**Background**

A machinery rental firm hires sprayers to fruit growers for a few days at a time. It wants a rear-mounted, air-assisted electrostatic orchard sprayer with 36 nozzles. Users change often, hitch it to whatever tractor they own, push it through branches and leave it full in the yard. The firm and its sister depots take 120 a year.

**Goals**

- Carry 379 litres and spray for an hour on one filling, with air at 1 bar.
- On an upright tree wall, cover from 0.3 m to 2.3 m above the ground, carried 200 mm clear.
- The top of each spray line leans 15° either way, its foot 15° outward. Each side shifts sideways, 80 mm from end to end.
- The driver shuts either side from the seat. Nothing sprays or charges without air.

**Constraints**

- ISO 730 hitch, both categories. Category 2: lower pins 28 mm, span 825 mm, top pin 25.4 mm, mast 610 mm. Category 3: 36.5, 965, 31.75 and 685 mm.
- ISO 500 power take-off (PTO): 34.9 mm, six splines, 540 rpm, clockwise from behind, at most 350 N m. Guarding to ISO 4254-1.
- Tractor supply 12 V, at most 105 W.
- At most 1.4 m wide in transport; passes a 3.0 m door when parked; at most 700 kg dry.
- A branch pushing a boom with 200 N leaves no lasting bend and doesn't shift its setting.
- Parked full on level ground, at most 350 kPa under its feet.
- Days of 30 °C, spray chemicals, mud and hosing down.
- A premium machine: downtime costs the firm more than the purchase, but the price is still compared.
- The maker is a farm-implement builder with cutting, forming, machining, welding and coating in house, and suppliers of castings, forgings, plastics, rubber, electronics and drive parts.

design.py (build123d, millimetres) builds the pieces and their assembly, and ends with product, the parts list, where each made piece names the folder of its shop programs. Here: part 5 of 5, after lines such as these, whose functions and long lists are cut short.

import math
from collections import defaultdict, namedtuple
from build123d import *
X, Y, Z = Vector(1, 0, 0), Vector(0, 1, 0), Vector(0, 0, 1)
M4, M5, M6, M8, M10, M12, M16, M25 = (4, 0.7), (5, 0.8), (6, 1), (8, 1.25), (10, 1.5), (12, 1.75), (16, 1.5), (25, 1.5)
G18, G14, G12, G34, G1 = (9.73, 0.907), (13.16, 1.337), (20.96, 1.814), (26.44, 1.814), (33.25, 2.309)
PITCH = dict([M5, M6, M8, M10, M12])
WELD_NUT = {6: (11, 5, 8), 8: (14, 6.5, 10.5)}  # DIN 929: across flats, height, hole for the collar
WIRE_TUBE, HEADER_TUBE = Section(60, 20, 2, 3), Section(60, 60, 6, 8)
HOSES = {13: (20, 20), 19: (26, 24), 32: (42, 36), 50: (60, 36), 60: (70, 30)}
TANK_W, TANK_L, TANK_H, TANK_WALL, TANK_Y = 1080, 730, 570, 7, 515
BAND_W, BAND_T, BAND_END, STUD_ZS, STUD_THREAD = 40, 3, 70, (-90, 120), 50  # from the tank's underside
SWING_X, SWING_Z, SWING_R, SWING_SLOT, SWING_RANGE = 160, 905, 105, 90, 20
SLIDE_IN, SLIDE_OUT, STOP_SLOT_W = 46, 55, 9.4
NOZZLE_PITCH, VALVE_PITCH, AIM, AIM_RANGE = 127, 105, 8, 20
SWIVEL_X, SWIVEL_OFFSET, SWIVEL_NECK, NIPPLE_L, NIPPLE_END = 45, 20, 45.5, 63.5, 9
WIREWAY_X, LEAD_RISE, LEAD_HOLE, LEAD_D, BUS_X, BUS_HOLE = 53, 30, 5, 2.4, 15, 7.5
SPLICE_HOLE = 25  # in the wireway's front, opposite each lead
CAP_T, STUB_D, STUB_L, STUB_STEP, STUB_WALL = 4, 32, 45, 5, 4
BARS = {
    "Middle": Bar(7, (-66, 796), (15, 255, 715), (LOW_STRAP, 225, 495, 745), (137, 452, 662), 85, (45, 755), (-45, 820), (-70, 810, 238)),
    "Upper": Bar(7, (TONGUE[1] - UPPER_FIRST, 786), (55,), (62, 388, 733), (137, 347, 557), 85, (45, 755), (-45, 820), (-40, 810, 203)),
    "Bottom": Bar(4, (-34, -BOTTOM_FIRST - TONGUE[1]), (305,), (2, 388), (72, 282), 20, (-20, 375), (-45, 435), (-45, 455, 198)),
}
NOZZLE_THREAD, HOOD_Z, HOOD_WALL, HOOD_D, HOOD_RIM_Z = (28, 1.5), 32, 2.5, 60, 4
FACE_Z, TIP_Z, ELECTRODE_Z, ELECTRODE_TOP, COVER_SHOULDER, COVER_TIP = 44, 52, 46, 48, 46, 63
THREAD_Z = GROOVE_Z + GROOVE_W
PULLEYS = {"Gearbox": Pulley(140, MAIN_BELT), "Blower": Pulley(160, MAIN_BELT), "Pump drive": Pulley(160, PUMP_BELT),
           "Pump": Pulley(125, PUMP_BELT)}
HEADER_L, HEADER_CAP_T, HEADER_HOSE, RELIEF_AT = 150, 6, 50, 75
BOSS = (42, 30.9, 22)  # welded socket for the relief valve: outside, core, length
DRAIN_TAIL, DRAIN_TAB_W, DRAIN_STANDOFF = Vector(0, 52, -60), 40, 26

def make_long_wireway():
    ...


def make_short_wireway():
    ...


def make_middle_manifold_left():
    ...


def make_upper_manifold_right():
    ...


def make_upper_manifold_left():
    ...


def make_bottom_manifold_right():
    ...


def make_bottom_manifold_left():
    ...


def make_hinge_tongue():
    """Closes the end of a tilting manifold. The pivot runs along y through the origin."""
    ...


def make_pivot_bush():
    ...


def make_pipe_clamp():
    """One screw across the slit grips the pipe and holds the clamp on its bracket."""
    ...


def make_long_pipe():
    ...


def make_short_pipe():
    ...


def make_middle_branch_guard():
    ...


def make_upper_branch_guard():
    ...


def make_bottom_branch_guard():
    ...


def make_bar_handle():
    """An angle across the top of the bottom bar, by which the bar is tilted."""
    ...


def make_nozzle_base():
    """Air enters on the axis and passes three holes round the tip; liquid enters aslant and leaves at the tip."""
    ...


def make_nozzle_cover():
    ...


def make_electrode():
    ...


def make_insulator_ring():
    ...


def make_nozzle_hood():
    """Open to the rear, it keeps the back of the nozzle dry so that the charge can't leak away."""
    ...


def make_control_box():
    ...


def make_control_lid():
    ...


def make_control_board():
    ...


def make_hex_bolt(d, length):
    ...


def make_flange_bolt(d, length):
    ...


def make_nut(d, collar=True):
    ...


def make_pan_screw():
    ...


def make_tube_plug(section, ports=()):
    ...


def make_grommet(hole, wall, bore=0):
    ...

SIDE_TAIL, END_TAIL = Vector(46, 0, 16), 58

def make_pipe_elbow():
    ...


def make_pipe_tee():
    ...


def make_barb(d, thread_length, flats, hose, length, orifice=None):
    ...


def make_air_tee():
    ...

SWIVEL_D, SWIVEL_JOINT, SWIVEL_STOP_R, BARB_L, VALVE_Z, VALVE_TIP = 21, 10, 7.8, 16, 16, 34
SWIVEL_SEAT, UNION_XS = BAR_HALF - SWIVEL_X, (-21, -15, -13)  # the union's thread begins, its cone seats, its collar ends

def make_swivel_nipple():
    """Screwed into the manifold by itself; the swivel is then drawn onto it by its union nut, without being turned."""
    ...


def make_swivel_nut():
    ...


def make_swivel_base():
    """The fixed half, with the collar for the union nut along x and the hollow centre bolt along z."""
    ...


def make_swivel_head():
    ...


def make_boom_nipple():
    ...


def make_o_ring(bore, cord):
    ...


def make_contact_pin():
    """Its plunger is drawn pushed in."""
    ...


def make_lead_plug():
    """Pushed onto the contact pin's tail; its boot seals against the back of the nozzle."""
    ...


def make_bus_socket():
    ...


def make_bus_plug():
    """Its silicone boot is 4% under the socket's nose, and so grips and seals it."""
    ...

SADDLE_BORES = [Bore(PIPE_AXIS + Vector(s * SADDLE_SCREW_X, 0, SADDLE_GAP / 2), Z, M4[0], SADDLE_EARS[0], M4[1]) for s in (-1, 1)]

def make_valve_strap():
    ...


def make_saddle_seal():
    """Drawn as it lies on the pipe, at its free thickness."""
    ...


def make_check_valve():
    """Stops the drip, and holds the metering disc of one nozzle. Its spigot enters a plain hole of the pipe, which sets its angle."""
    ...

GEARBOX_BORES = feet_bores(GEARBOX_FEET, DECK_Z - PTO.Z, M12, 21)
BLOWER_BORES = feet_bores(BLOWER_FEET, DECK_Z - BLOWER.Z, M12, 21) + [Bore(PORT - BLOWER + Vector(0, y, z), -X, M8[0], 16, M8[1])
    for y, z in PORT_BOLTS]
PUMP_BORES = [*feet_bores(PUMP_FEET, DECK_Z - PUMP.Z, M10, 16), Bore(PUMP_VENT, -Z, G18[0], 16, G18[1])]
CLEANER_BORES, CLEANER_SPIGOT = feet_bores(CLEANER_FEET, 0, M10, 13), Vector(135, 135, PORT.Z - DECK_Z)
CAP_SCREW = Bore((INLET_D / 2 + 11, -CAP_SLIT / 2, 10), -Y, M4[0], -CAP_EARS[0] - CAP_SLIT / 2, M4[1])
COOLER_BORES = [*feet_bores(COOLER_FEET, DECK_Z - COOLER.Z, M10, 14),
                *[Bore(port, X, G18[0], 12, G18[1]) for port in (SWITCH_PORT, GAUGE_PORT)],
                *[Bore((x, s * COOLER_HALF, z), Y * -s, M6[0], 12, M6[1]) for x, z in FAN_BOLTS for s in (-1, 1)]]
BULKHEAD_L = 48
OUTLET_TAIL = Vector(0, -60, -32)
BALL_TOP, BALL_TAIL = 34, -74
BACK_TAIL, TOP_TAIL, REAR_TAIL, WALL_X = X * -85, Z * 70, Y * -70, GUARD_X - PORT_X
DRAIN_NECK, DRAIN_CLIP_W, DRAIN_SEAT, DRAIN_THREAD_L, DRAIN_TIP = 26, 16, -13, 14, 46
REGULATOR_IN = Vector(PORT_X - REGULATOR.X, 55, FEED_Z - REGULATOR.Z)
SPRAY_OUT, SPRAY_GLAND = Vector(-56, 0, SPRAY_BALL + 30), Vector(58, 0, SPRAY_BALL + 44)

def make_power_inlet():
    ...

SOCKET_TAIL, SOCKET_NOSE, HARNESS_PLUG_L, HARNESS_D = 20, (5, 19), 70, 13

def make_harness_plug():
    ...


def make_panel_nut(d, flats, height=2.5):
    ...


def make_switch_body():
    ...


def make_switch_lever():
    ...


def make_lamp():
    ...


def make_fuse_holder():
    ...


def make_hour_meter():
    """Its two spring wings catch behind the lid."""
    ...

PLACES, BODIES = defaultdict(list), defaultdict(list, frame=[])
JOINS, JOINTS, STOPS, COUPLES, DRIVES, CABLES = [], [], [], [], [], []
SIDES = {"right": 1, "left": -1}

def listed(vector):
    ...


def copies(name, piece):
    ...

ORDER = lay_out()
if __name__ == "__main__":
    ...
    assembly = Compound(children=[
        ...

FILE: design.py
        *copies("Long wireway", make_long_wireway()),  # Long wireway
        *copies("Wireway plug", make_tube_plug(WIRE_TUBE, (-BUS_X, BUS_X))),  # Wireway plug
        *copies("Bus socket", make_bus_socket()),  # Bus socket
        *copies("Bus plug", make_bus_plug()),  # Bus plug
        *copies("Lead grommet", make_grommet(LEAD_HOLE, WIRE_TUBE.wall, LEAD_D)),  # Lead grommet
        *copies("Blind grommet", make_grommet(SPLICE_HOLE, WIRE_TUBE.wall)),  # Blind grommet
        *copies("Long pipe", make_long_pipe()),  # Long pipe
        *copies("Pipe clamp", make_pipe_clamp()),  # Pipe clamp
        *copies("Check valve", make_check_valve()),  # Check valve
        *copies("Saddle seal", make_saddle_seal()),  # Saddle seal
        *copies("Valve strap", make_valve_strap()),  # Valve strap
        *copies("Saddle screw", make_pan_screw()),  # Saddle screw
        *copies("Pipe tee", make_pipe_tee()),  # Pipe tee
        *copies("Pipe elbow", make_pipe_elbow()),  # Pipe elbow
        *copies("Flange bolt M6x45", make_flange_bolt(6, 45)),  # Flange bolt M6x45
        *copies("Swivel nipple", make_swivel_nipple()),  # Swivel nipple
        *copies("Swivel base", make_swivel_base()),  # Swivel base
        *copies("Swivel head", make_swivel_head()),  # Swivel head
        *copies("Swivel nut", make_swivel_nut()),  # Swivel nut
        *copies("Boom nipple", make_boom_nipple()),  # Boom nipple
        *copies("Nozzle base", make_nozzle_base()),  # Nozzle base
        *copies("Nozzle barb", make_barb(M5[0], 5, 6.5, 4, BARB_L)),  # Nozzle barb
        *copies("Nozzle hood", make_nozzle_hood()),  # Nozzle hood
        *copies("Outer O-ring", make_o_ring(25, 2)),  # Outer O-ring
        *copies("Insulator ring", make_insulator_ring()),  # Insulator ring
        *copies("Contact pin", make_contact_pin()),  # Contact pin
        *copies("Electrode", make_electrode()),  # Electrode
        *copies("Inner O-ring", make_o_ring(8, 2)),  # Inner O-ring
        *copies("Nozzle cover", make_nozzle_cover()),  # Nozzle cover
        *copies("Lead plug", make_lead_plug()),  # Lead plug
        *copies("Middle branch guard", make_middle_branch_guard()),  # Middle branch guard
        *copies("Flange bolt M6x25", make_flange_bolt(6, 25)),  # Flange bolt M6x25
        *copies("Lock nut M6", make_nut(6)),  # Lock nut M6
        *copies("Hex bolt M10x25", make_hex_bolt(10, 25)),  # Hex bolt M10x25
        *copies("Upper manifold right", make_upper_manifold_right()),  # Upper manifold right
        *copies("Hinge tongue", make_hinge_tongue()),  # Hinge tongue
        *copies("Upper branch guard", make_upper_branch_guard()),  # Upper branch guard
        *copies("Pivot bush", make_pivot_bush()),  # Pivot bush
        *copies("Flange bolt M12x25", make_flange_bolt(12, 25)),  # Flange bolt M12x25
        *copies("Bottom manifold right", make_bottom_manifold_right()),  # Bottom manifold right
        *copies("Bar handle", make_bar_handle()),  # Bar handle
        *copies("Short wireway", make_short_wireway()),  # Short wireway
        *copies("Short pipe", make_short_pipe()),  # Short pipe
        *copies("Bottom branch guard", make_bottom_branch_guard()),  # Bottom branch guard
        *copies("Middle manifold left", make_middle_manifold_left()),  # Middle manifold left
        *copies("Upper manifold left", make_upper_manifold_left()),  # Upper manifold left
        *copies("Bottom manifold left", make_bottom_manifold_left()),  # Bottom manifold left
        *copies("Air tee", make_air_tee()),  # Air tee
        *copies("Control box", make_control_box()),  # Control box
        *copies("Control board", make_control_board()),  # Control board
        *copies("Control lid", make_control_lid()),  # Control lid
        *copies("Power inlet", make_power_inlet()),  # Power inlet
        *copies("Switch body", make_switch_body()),  # Switch body
        *copies("Switch lever", make_switch_lever()),  # Switch lever
        *copies("Panel nut", make_panel_nut(12, 14)),  # Panel nut
        *copies("Fuse holder", make_fuse_holder()),  # Fuse holder
        *copies("Charge lamp", make_lamp()),  # Charge lamp
        *copies("Lamp nut", make_panel_nut(8, 10)),  # Lamp nut
        *copies("Hour meter", make_hour_meter()),  # Hour meter
        *copies("Cab screw", make_flange_bolt(6, 16)),  # Cab screw
        *copies("Harness plug", make_harness_plug()),  # Harness plug
    ])

    def made(name, material, finish, **more):
        return {name: {"folder": name.lower().replace(" ", "_"), "material": material, "finish": finish, **more}}

    def bought(name, sold_as, material, finish, grams, threads=(), **more):
        return {name: {"bought": sold_as, "material": material, "finish": finish, "grams": grams,
                       **({"threads": list(threads)} if threads else {}), **more}}

    def thread(size, start, end, male=True):
        return {"male": male, "d": size[0], "pitch": size[1], "from": listed(Vector(start)), "to": listed(Vector(end))}

    def shank(size, length):
        return [thread(size, (0, 0, 0), (0, 0, -length))]

    def tapped(bores):
        return [thread((b.d, b.pitch), b.at, Vector(b.at) + Vector(b.along) * (b.depth - 1), False) for b in bores]

    def on(name, point, number=1):
        """Where a point of a piece lies in the product."""
        return listed((PLACES[name][number - 1] * Pos(Vector(point))).position)

    STEEL, S355, STAINLESS, ACETAL = "mild steel S235", "structural steel S355", "stainless steel 304", "acetal (POM)"
    BLUE, BRIGHT, BLACK, WHITE = "#2466b5 paint", "stainless steel", "#1d1d20 plastic", "#f1efe9 plastic"
    GEARBOX = "PTO step-up gearbox 1:7, 540 rpm, 35 kW"
    BLOWER_UNIT, PUMP_UNIT = "two-lobe blower 2.8 l/rev, 1.3 bar, 3600 rpm", "belt-driven centrifugal pump, 4300 rpm, 3.6 bar"
    PTO_UNIT = "telescopic PTO shaft 1 3/8 in 6 splines, with clamp bolt hub, overrunning clutch and guard"
    FAN = "DC fan motor 12 V 90 W with 330 mm impeller and shroud"
    SWIVEL = "nozzle swivel G1/4 with union nut, gaskets and friction bolt, dark nickel-plated brass"
    BALL_VALVE, SWITCH = "ball valve G3/4 with 19 mm tail, polypropylene", "toggle switch with panel seal, short lever, 12 V 10 A"
    SPRAY_VALVE = "motorised ball valve G1/2, 12 V 6 W gear motor with limit switches, shuts by itself when the power goes"
    THREE_WAY = "three-way ball valve, 180 degrees with the middle shut, with wall flange and 19 mm tails, polypropylene"
    LINCH = "linch pin 11 x 45, shaft up to 32, DIN 11023"
    ENCLOSURE = "flanged ABS enclosure 210 x 140 x 66, IP66"
    FILLER = "vented, sealed screw lid 300 mm with ring and filling basket"
    ORIGIN = Vector()

    pieces = {}
    for material, finish, names in (
        (S355, BLUE, ["Side rail", "Top rail", "Cross tube", "Top cross tube", "Rear post", "Front post", "Hitch beam", "Top beam",
                      "Tank bearer", "Boom post", "Outrigger", "Leg sleeve", "Parking leg", "Rear leg", "Tray rail", "Mount sleeve",
                      "Stop block", "Inner lug", "Outer lug", "Mast cheek", "Tank tray"]),
        (STEEL, BLUE, ["Deck", "Jack lug", "Bumper", "Arch rim", "Hose guide", "Leg foot", "Rear foot", "Right guard", "Left guard",
                       "Belt hatch", "Oil hatch", "Front guard", "Intake stub", "Front top guard", "Rear top guard", "Gauge panel"]),
        ("alloy steel 42CrMo4", "zinc steel", ["Lower hitch pin", "Top hitch pin", "Large top hitch pin"]),
        (STAINLESS, BRIGHT, ["Grille", "Grille sill", "Window frame", "Air header", "Header flange", "Header outlet", "Header end",
                             "Header stub", "Rear plate", "Plate flange", "Swing doubler", "Socket", "Screw pad", "Swing disc", "Swing hub",
                             "Slide arm", "Arm block", *[f"{kind} manifold {word}" for kind in BARS for word in SIDES], "Manifold cap",
                             "Hose stub", "Hinge plate", "Bottom hinge plate", "Front hinge plate",
                             "Hinge tongue", "Bar handle", "Guard strap", "Pipe bracket",
                             "Long wireway", "Short wireway", "Long pipe", "Short pipe", "Electrode"]),
        (STAINLESS, "#f1efe9 paint", ["Tank band"]),
        ("phosphor bronze", "bronze", ["Pivot bush"]),
        ("HDPE", WHITE, ["Tank", "Nozzle hood"]),
        ("HDPE", "#303034 plastic", [f"{kind} branch guard" for kind in BARS]),
        (ACETAL, BLACK, ["Pipe clamp", "Valve block"]),
        ("PTFE", WHITE, ["Insulator ring"]),
        ("aluminium 5052-H32", "#4a4c50 paint", ["Control lid"]),
        ("aluminium 5052-H32", "black paint", ["Cooler shroud"]),
        ("FR4", "green", ["Supply board", "Control board"]),
    ):
        for name in names:
            pieces |= made(name, material, finish)
    pieces |= made("Nozzle base", ACETAL, BLACK, threads=[thread(NOZZLE_THREAD, Z * THREAD_Z, Z * FACE_Z)])
    pieces |= made("Nozzle cover", ACETAL, BLACK, threads=[thread(NOZZLE_THREAD, Z * THREAD_Z, Z * (FACE_Z + 1), False)])
    pieces |= made("Band stud", STAINLESS, "#f1efe9 paint", threads=[thread(M8, Z * STUD_ZS[0], Z * (STUD_ZS[0] + STUD_THREAD))])
    pieces |= made("Relief boss", STAINLESS, BRIGHT, threads=[thread(G1, ORIGIN, Z * BOSS[2], False)])

    # Pipe threads go in with sealant.
    for name in PLACES:
        kind, _, size = name.partition(" bolt M")
        if size:
            d, length = map(int, size.split("x"))
            grams = round(0.00617 * d * d * (length + 2.6 * d), 1)
            pieces |= {name: {"bought": f"ISO4017 M{size}"}} if kind == "Hex" else bought(name,
                f"hexagon flange bolt M{size}, DIN 6921, A2, with locking patch", STAINLESS, BRIGHT, grams, shank((d, PITCH[d]), length))
    pieces |= {name: {"bought": sold_as} for name, sold_as in {
        **{f"Lock nut M{d}": f"ISO7040 M{d}" for d in (6, 8, 12)}, "Jam nut M10": "ISO4032 M10", "Button screw": "ISO7380 M10x25",
        "Board screw": "TAPPING 2.9x9.5", "Lid screw": "TAPPING 4.2x16", "Ring screw": "TAPPING 3.5x16",
        "Outer O-ring": "ORING 25x2", "Inner O-ring": "ORING 8x2"}.items()}
    for (d, (_, height, _)), material, grams in zip(WELD_NUT.items(), (STEEL, STAINLESS), (3, 6)):
        pieces |= bought(f"Weld nut M{d}", f"weld nut M{d}, DIN 929, unplated", material, "steel", grams,
                         [thread((d, PITCH[d]), ORIGIN, Z * height, False)])
    for (name, pulley), grams in zip(PULLEYS.items(), (2800, 3500, 2300, 1600)):
        pieces |= bought(f"{name} pulley", f"balanced V-pulley {pulley.d} mm, {pulley.belt.ribs} x 3V, with taper clamp bush 1610, bore 25",
                         "cast iron", "blackened steel", grams)
    for bore, span, cuff_grams, clip_grams in zip(HOSES, ("12-22", "20-32", "32-50", "50-70"), (4, 7, 24, 36), (14, 17, 22, 27)):
        hose, rubber = ("silicone hose for air at 200 C", "silicone") if bore == HEADER_HOSE else ("rubber hose", "rubber EPDM")
        pieces |= bought(f"Hose cuff {bore}", f"end of a reinforced {hose}, {bore} mm bore", rubber, "#2a2b2e rubber", cuff_grams)
        pieces |= bought(f"Hose clip {bore}", f"worm-drive hose clip {span}, DIN 3017", STAINLESS, BRIGHT, clip_grams)
    for row in (
        ("Key", "parallel key 8 x 7 x 22, DIN 6885", "steel C45", "steel", 9),
        ("Grease nipple", "stainless grease nipple with cone head and taper thread M6", STAINLESS, BRIGHT, 2.5, shank(M6, 5.5)),
        ("Front leg pin", "detent pin 12 x 50 with ring", STAINLESS, BRIGHT, 80),
        ("Rear leg pin", "detent pin 12 x 60 with ring", STAINLESS, BRIGHT, 90),
        ("Spring pin", "slotted spring pin 8 x 60, ISO 8752", "stainless spring steel 301", BRIGHT, 14),
        ("Contact pin", "spring-loaded contact pin 2.5 x 54, barbed, with a 2 mm plug tail", "brass", "brass", 1.8),
        ("Lead plug", "push-on socket 2 mm in a silicone boot, 3 kV", "silicone", "#8c1c22 rubber", 0.5),
        ("Bus socket", "sealed push-in panel pin, 1 pole, 3 kV", "PA6", BLACK, 2),
        ("Bus plug", "sealed push-on cable socket, 1 pole, 3 kV", "silicone", "#8c1c22 rubber", 4),
        ("Port O-ring", "O-ring 50 x 3, for hot air", "rubber FKM", "black rubber", 2.2),
        ("Beam plug", "tube end plug 100 x 100", "LDPE", BLACK, 50),
        ("Tube plug", "tube end plug 60 x 60 for a 5 mm wall", "LDPE", BLACK, 18),
        ("Corner plug", "tube end plug 60 x 60 for an 8 mm wall", "LDPE", BLACK, 17),
        ("Post plug", "tube end plug 60 x 40", "LDPE", BLACK, 13),
        ("Leg cap", "push-on cap for 40 x 40 tube, 70 long", "LDPE", "#3f7fc4 plastic", 38),
        ("Socket tie", "cable tie 9 x 300, UV-proof", "PA6", BLACK, 4),
        ("Wireway plug", "tube end plug 60 x 20 with two cable membranes", "LDPE", BLACK, 7),
        ("Elbow clip", "worm-drive hose clip 60-80, DIN 3017", STAINLESS, BRIGHT, 30),
        ("Grommet", "rubber grommet for a 30 mm hole", "rubber EPDM", "black rubber", 5),
        ("Tube grommet", "rubber grommet for a 20 mm hole", "rubber EPDM", "black rubber", 3),
        ("Blind grommet", "blind rubber grommet for a 25 mm hole", "rubber EPDM", "black rubber", 4),
        ("Lead grommet", "rubber grommet for a 5 mm hole", "silicone", "black rubber", 0.15),
        ("Pipe plug", "screw plug G1/2, polypropylene", "PP", WHITE, 8, shank(G12, 12)),
        ("Pipe elbow", "hose elbow G1/2, 13 mm, polypropylene", "PP", "#b9b9b6 plastic", 18, shank(G12, 12)),
        ("Pipe tee", "hose tee G1/2, 2 x 13 mm, polypropylene", "PP", BLACK, 22, shank(G12, 12)),
        ("Air tee", "hose tee 3 x 32 mm, glass-filled nylon", "PA6-GF30", "#55575a plastic", 90),
        ("Gauge barb", "hose barb G1/8, 5 mm", "brass", "brass", 10, shank(G18, 8)),
        ("Vent barb", "hose barb G1/8, 5 mm, with a 1.5 mm orifice, nylon", "PA6", BLACK, 2, shank(G18, 8)),
        ("Nozzle barb", "hose barb M5, 4 mm, nylon", "PA6", BLACK, 0.4, shank(M5, 5)),
        ("Swivel nipple", "hexagon union nipple G1/4, dark nickel-plated brass", "brass", "blackened steel", 16,
         [thread(G14, X * SWIVEL_SEAT, X * (SWIVEL_SEAT - 8)), thread(G14, X * UNION_XS[0], X * UNION_XS[1])]),
        ("Swivel nut", SWIVEL, "brass", "blackened steel", 10, [thread(G14, X * (UNION_XS[0] + 0.5), X * UNION_XS[2], False)]),
        ("Swivel base", SWIVEL, "brass", "blackened steel", 62),
        ("Swivel head", SWIVEL, "brass", "blackened steel", 60,
         [thread(G14, (SWIVEL_NECK, 0, SWIVEL_OFFSET), (SWIVEL_NECK - 11, 0, SWIVEL_OFFSET), False)]),
        ("Boom nipple", "pipe nipple G1/4 x 63.5, nylon", "PA6", BLACK, 8,
         [*shank(G14, NIPPLE_END), thread(G14, Z * (NIPPLE_L - 2 * NIPPLE_END), Z * (NIPPLE_L - NIPPLE_END))]),
        ("Check valve", "clamp-on diaphragm check valve for 25 mm pipe, 7 mm spigot, brass inserts M4, metering disc 0.5 mm, 20 bar",
         "PP-GF30", BLACK, 38, tapped(SADDLE_BORES)),
        ("Valve strap", "clamp strap of a nozzle body for 25 mm pipe", "PP-GF30", BLACK, 7),
        ("Saddle seal", "flat seal 7 x 13 x 2.5", "rubber FKM", "black rubber", 0.5),
        ("Saddle screw", "pan head screw M4x16, ISO 7045, A2", STAINLESS, BRIGHT, 2.2, shank(M4, 16)),
        ("Linch pin", LINCH, "mild steel", "zinc steel", 44.2),
        ("Linch ring", LINCH, "spring steel", "zinc steel", 14.6),
        ("Hose cuff 60", "end of a wire-reinforced air intake hose, 60 mm bore", "rubber EPDM", "#2a2b2e rubber", 30),
        ("Intake cap", "rain cap for an air intake, 60 mm clamp neck with a brass insert M4, 7 m3/min", "PP", BLACK, 150, tapped([CAP_SCREW])),
        ("Drain outlet", "hose tail 19 mm with G3/4 male thread, polypropylene", "PP", BLACK, 22,
         [thread(G34, Z * DRAIN_SEAT, Z * (DRAIN_SEAT - DRAIN_THREAD_L))]),
        ("Drain cap", "screw cap G3/4, polypropylene", "PP", "#c0281e plastic", 12, [thread(G34, ORIGIN, Z * -DRAIN_THREAD_L, False)]),
        ("Cap seal", "flat seal 16 x 26 x 2.5", "rubber FKM", "black rubber", 1.5),
        ("Drain clip", "snap-in pipe clip 26 mm, for an M6 screw", "PA6", BLACK, 6),
        ("Gearbox case", GEARBOX, "cast iron", "#3a3d40 paint", 31000, tapped(GEARBOX_BORES)),
        ("Gearbox input", GEARBOX, "case-hardening steel 16MnCr5", "steel", 15500),
        ("Gearbox output", GEARBOX, "case-hardening steel 16MnCr5", "steel", 1000),
        ("PTO shaft", PTO_UNIT, "steel C45", "#e0b400 paint", 17000),
        ("PTO hood", "oval guard cone for a power input, 340 x 216 x 122", "HDPE", BLACK, 400),
        ("PTO guard", PTO_UNIT, "HDPE", BLACK, 1500),
        ("Blower casing", BLOWER_UNIT, "cast iron", "#6b7075 paint", 50000, tapped(BLOWER_BORES)),
        ("Blower drive rotor", BLOWER_UNIT, "ductile iron", "steel", 12500),
        ("Blower idle rotor", BLOWER_UNIT, "ductile iron", "steel", 12000),
        ("Pump casing", PUMP_UNIT, "cast iron", "#a3261e paint", 7000, tapped(PUMP_BORES)),
        ("Pump impeller", PUMP_UNIT, "stainless steel 316", BRIGHT, 950),
        ("Air cleaner", "cyclone air cleaner 7 m3/min with dust valve and restriction indicator", "steel DC01", "black paint", 6000,
         tapped(CLEANER_BORES)),
        ("Inlet elbow", "moulded rubber elbow hose, 60 mm bore", "rubber EPDM", "black rubber", 380),
        ("Air cooler", "air-to-air cooler, core 350 x 344 x 56, 2 bar", "aluminium 3003-H14", "black paint", 8000, tapped(COOLER_BORES)),
        ("Fan housing", FAN, "PA6-GF30", BLACK, 1900),
        ("Fan rotor", FAN, "PA6-GF30", BLACK, 400),
        ("Relief valve", "air relief valve G1 with FKM seat, 200 C, set to 1.25 bar", "brass", "brass", 700, shank(G1, 20)),
        ("Air switch", "pressure switch G1/8, closes at 0.28 bar, 12 V 4 A", "brass", BLACK, 70, shank(G18, 8)),
        ("Air gauge", "back-entry pressure gauge 63, 0 to 2.5 bar, G1/4", STAINLESS, BRIGHT, 115, shank(G14, 13)),
        ("Liquid gauge", "back-entry pressure gauge 63, 0 to 4 bar, G1/4", STAINLESS, BRIGHT, 115, shank(G14, 13)),
        ("Gauge union", "hose barb G1/4 female, 5 mm", "brass", "brass", 28, [thread(G14, ORIGIN, Z * 11, False)]),
        ("Lid ring", FILLER, "PP", BLACK, 450),
        ("Fill basket", FILLER, "PP", "#b02a20 plastic", 350),
        ("Tank lid", FILLER, "PP", BLACK, 650),
        ("Outlet bulkhead", "tank bulkhead G3/4", "PP", BLACK, 25, shank(G34, BULKHEAD_L)),
        ("Agitator jet", "jet agitator, 5 mm, with bulkhead G3/4", "PP", BLACK, 45, shank(G34, BULKHEAD_L)),
        ("Ring seal", "closed-cell foam seal of the lid ring, 289 x 330 x 3", "foam", "black rubber", 8),
        ("Bulkhead seal", "flat seal 27 x 50 x 2.5", "rubber FKM", "black rubber", 6),
        ("Bulkhead nut", "back nut G3/4", "PP", BLACK, 10, [thread(G34, ORIGIN, Z * 12, False)]),
        ("Outlet elbow", "hose elbow G3/4 female, 19 mm, polypropylene", "PP", BLACK, 30, [thread(G34, ORIGIN, Z * -17, False)]),
        ("Tank valve body", THREE_WAY, "PP", BLACK, 260),
        ("Tank valve lever", THREE_WAY, "PP", "#c0281e plastic", 25),
        ("Ball valve body", BALL_VALVE, "PP", BLACK, 110, [thread(G34, Z * BALL_TOP, Z * (BALL_TOP - 17), False)]),
        ("Ball valve lever", BALL_VALVE, "PP", "#c0281e plastic", 25),
        ("Strainer", "line strainer 30 mesh with screw bowl, 19 mm tails", "PP", BLACK, 330),
        ("Pressure filter", "self-cleaning pressure filter 100 mesh (0.15 mm) with screw bowl, 8 bar, 19 mm tails", "PP", BLACK, 360),
        ("Regulator", "pressure-reducing valve G1/2, 1 to 4 bar, 19 mm tail", "PA6-GF30", BLACK, 450, shank(G12, 12)),
        ("Spray valve body", SPRAY_VALVE, "PA6-GF30", BLACK, 600, shank(G12, 12)),
        ("Spray valve ball", SPRAY_VALVE, "stainless steel 316", "#e0b400 plastic", 90),
        ("Supply box", f"{ENCLOSURE}, bored for four M16 glands", "ABS", "#4a4c50 plastic", 260),
        ("Control box", f"{ENCLOSURE}, bored M16 and M25", "ABS", "#4a4c50 plastic", 260),
        ("Supply lid", "plain lid of the enclosure 210 x 140", "ABS", "#4a4c50 plastic", 135),
        ("Box gasket", "foam lid seal of the enclosure 210 x 140", "foam", "black rubber", 2),
        ("Harness socket", "sealed, keyed panel socket M25, 12 poles, 13 A", "PA6-GF30", BLACK, 30,
         [*shank(M25, 14), thread(M25, Z * SOCKET_NOSE[0], Z * SOCKET_NOSE[1])]),
        ("Harness plug", "sealed, keyed cable plug M25, 12 poles, 13 A", "PA6-GF30", BLACK, 55, [thread(M25, ORIGIN, Z * 15, False)]),
        ("Socket nut", "lock nut M25 x 1.5", "PA6", BLACK, 3, [thread(M25, ORIGIN, Z * 6, False)]),
        ("Cable gland", "cable gland M16, 4.5 to 10 mm, IP68, with seal", "PA6", BLACK, 7, shank(M16, 10)),
        ("Gland nut", "lock nut M16 x 1.5", "PA6", BLACK, 1.3, [thread(M16, ORIGIN, Z * 5, False)]),
        ("Power inlet", "sealed, keyed panel plug M16, 2 poles, 12 V 20 A", "brass", "nickel", 20, shank(M16, 12)),
        ("Switch body", SWITCH, "brass", "nickel", 21, [thread((12, 1), ORIGIN, Z * 12)]),
        ("Switch lever", SWITCH, "brass", "chrome", 3),
        ("Panel nut", "panel nut M12 x 1", "brass", "nickel", 1.5, [thread((12, 1), ORIGIN, Z * 2.5, False)]),
        ("Lamp nut", "panel nut M8 x 0.75", "brass", "nickel", 0.8, [thread((8, 0.75), ORIGIN, Z * 2.5, False)]),
        ("Charge lamp", "sealed panel LED M8, red, 20 mA", "brass", "#c0281e plastic", 5, shank((8, 0.75), 14)),
        ("Fuse holder", "sealed panel fuse holder M12 with 15 A fuse", "PBT-GF30", BLACK, 10, shank((12, 1), 14)),
        ("Hour meter", "sealed hour meter 37 x 24, 12 V, snap-in", "ABS", BLACK, 35),
    ):
        pieces |= bought(*row)
    pieces |= bought("Blower belt", "banded V-belt 3/3VX425, 1080 mm", "rubber", "black rubber", 290, flexible=True)
    pieces |= bought("Pump belt", "V-belt 3VX425, 1080 mm", "rubber", "black rubber", 70, flexible=True)
    pieces |= bought("Cab screw", "hexagon flange bolt M6x16, DIN 6921, A2", STAINLESS, BRIGHT, 7, shank(M6, 16), hosted=True)

    product = {
        "name": "Rear-mounted electrostatic orchard sprayer",
        "yearly": 120,
        "pieces": pieces,
        "bodies": dict(BODIES),
        "joins": JOINS,
        "joints": JOINTS,
        "stops": STOPS,
        "couples": COUPLES,
        "drives": DRIVES,  # the PTO is turned by the tractor; booms, bars, nozzles and legs are set by hand
        "tools": [{"on": "Tank-1", "at": on("Tank", Z * TANK_H / 2), "payload_kg": 379},
                  *[{"on": f"Nozzle cover-{n}", "at": on("Nozzle cover", Z * COVER_TIP, n), "payload_kg": 0} for n in (14, 32)]],
        # Rails: 12 V, 10 A at most, from the tractor through the power inlet and the 15 A fuse of the control box at the driver's seat.
        # The harness has 12 cores of 1.5 mm2. Blower and pump stop with the tractor's PTO lever.
        # Air switch: two cores, behind a resettable fuse of 0.5 A. It works the relay, so the fan runs whenever the blower makes pressure.
        # Fan, 7.5 A: two cores from the relay. All the rest hangs on the relay too, behind a resettable fuse of 2 A.
        # The master switch is the stop: the charge goes off and the spray valves shut, while the fan goes on cooling.
        # Spray valves, 0.5 A each: three cores, opened by the left and right switches.
        # The control board lets one valve turn at a time, and holds the second back for 2 s.
        # Supply boards, 0.1 A each, from the charge switch: four cores, two of them for the lamps, which light above 700 V at the output.
        # High voltage: 1.2 kV without load and 1 kV at 0.3 mA from each supply board, by a red lead through the wireways to each electrode.
        # Its return is the liquid: from each steel pipe by a strap to its bar, through the clamped joints to a bolt of the rear plate,
        # and from there by the green lead to the supplies. The ring lugs of straps and lead are left out
        "cables": CABLES,
        "order": ORDER,
        "show": [
            {"move": {"right width": SLIDE_OUT, "left width": SLIDE_OUT, "right upper bar": 24, "left upper bar": 24,
                      "right bottom bar": 15, "left bottom bar": 15,
                      "right spray valve": 90, "left spray valve": 90}, "seconds": 1.2},
            {"move": {"right swing": SWING_RANGE, "left swing": SWING_RANGE}, "seconds": 1},
            {"move": {"right swing": 0, "left swing": 0, **{name: AIM + AIM_RANGE for name in BODIES if "nozzle" in name}}, "seconds": 1},
            {"move": {name: 0 for name in BODIES if name.endswith(("width", "bar", "spray valve")) or "nozzle" in name}, "seconds": 1.2},
            {"move": {"PTO": 720, "fan": 2880}, "seconds": 2, "steady": True},
        ],
        "stands": False,  # at work it hangs on the hitch; parked, it stands on its four legs
        "mounted": [copy for copy in BODIES["frame"] if copy.startswith(("Inner lug", "Outer lug", "Mast cheek"))],
        "part_of": "tractor",
        "carries": [{"on": ["Tank tray-1"], "newtons": 3720}],

        "spec": {
            "grams": 590000, "volts": 12, "watts": 105, "size": [None, None, 2490],
            "flows": [
                {"of": "water", "bar": 0.05, "in": on("Outlet bulkhead", Z * 3), "out": on("Outlet elbow", OUTLET_TAIL + Y * 3), "bore": 12},
                *[{"of": "water", "bar": 0.07, "in": on("Tank valve body", BACK_TAIL * 0.96), "out": on("Tank valve body", mouth),
                   "open": {"tank valve": turn}, "shut": {"tank valve": 90}, "bore": 12}
                  for mouth, turn in ((REAR_TAIL + Y * 3, 0), (DRAIN_TAIL + Z * 3, 180))],
                {"of": "water", "bar": 3.6, "in": on("Ball valve body", Z * (BALL_TAIL + 3)), "out": on("Agitator jet", (-52, 0, 27)),
                 "open": {"agitation valve": 0}, "shut": {"agitation valve": 90}, "bore": 4},
                {"of": "water", "bar": 3, "in": on("Regulator", REGULATOR_IN - Y * 3), "out": on("Spray valve body", SPRAY_OUT + X * 3),
                 "open": {"right spray valve": 0}, "shut": {"right spray valve": 90}, "bore": 6},
                {"of": "water", "bar": 4, "in": on("Pipe tee", Z * (END_TAIL - 3)), "out": on("Check valve", (VALVE_TIP - 3, 0, VALVE_Z)),
                 "bore": 2},
                {"of": "water", "bar": 0.2, "in": on("Nozzle barb", Z * (BARB_L - 2)), "out": on("Nozzle base", Z * (TIP_Z - 1)),
                 "bore": 1},
                {"of": "air", "bar": 1, "in": on("Hose stub", Z * (STUB_L - 3), 2), "out": on("Nozzle cover", Z * (COVER_TIP - 3)),
                 "bore": 1},
            ],
            "loads": [{"joint": "PTO", "newton_metres": 350}, {"in": "Air header-1", "bar": 1.25},
                      {"in": "Middle manifold right-1", "bar": 1.25},
                      {"in": "Valve block-1", "bar": 4}, {"in": "Long pipe-1", "bar": 4}],
        },
    }
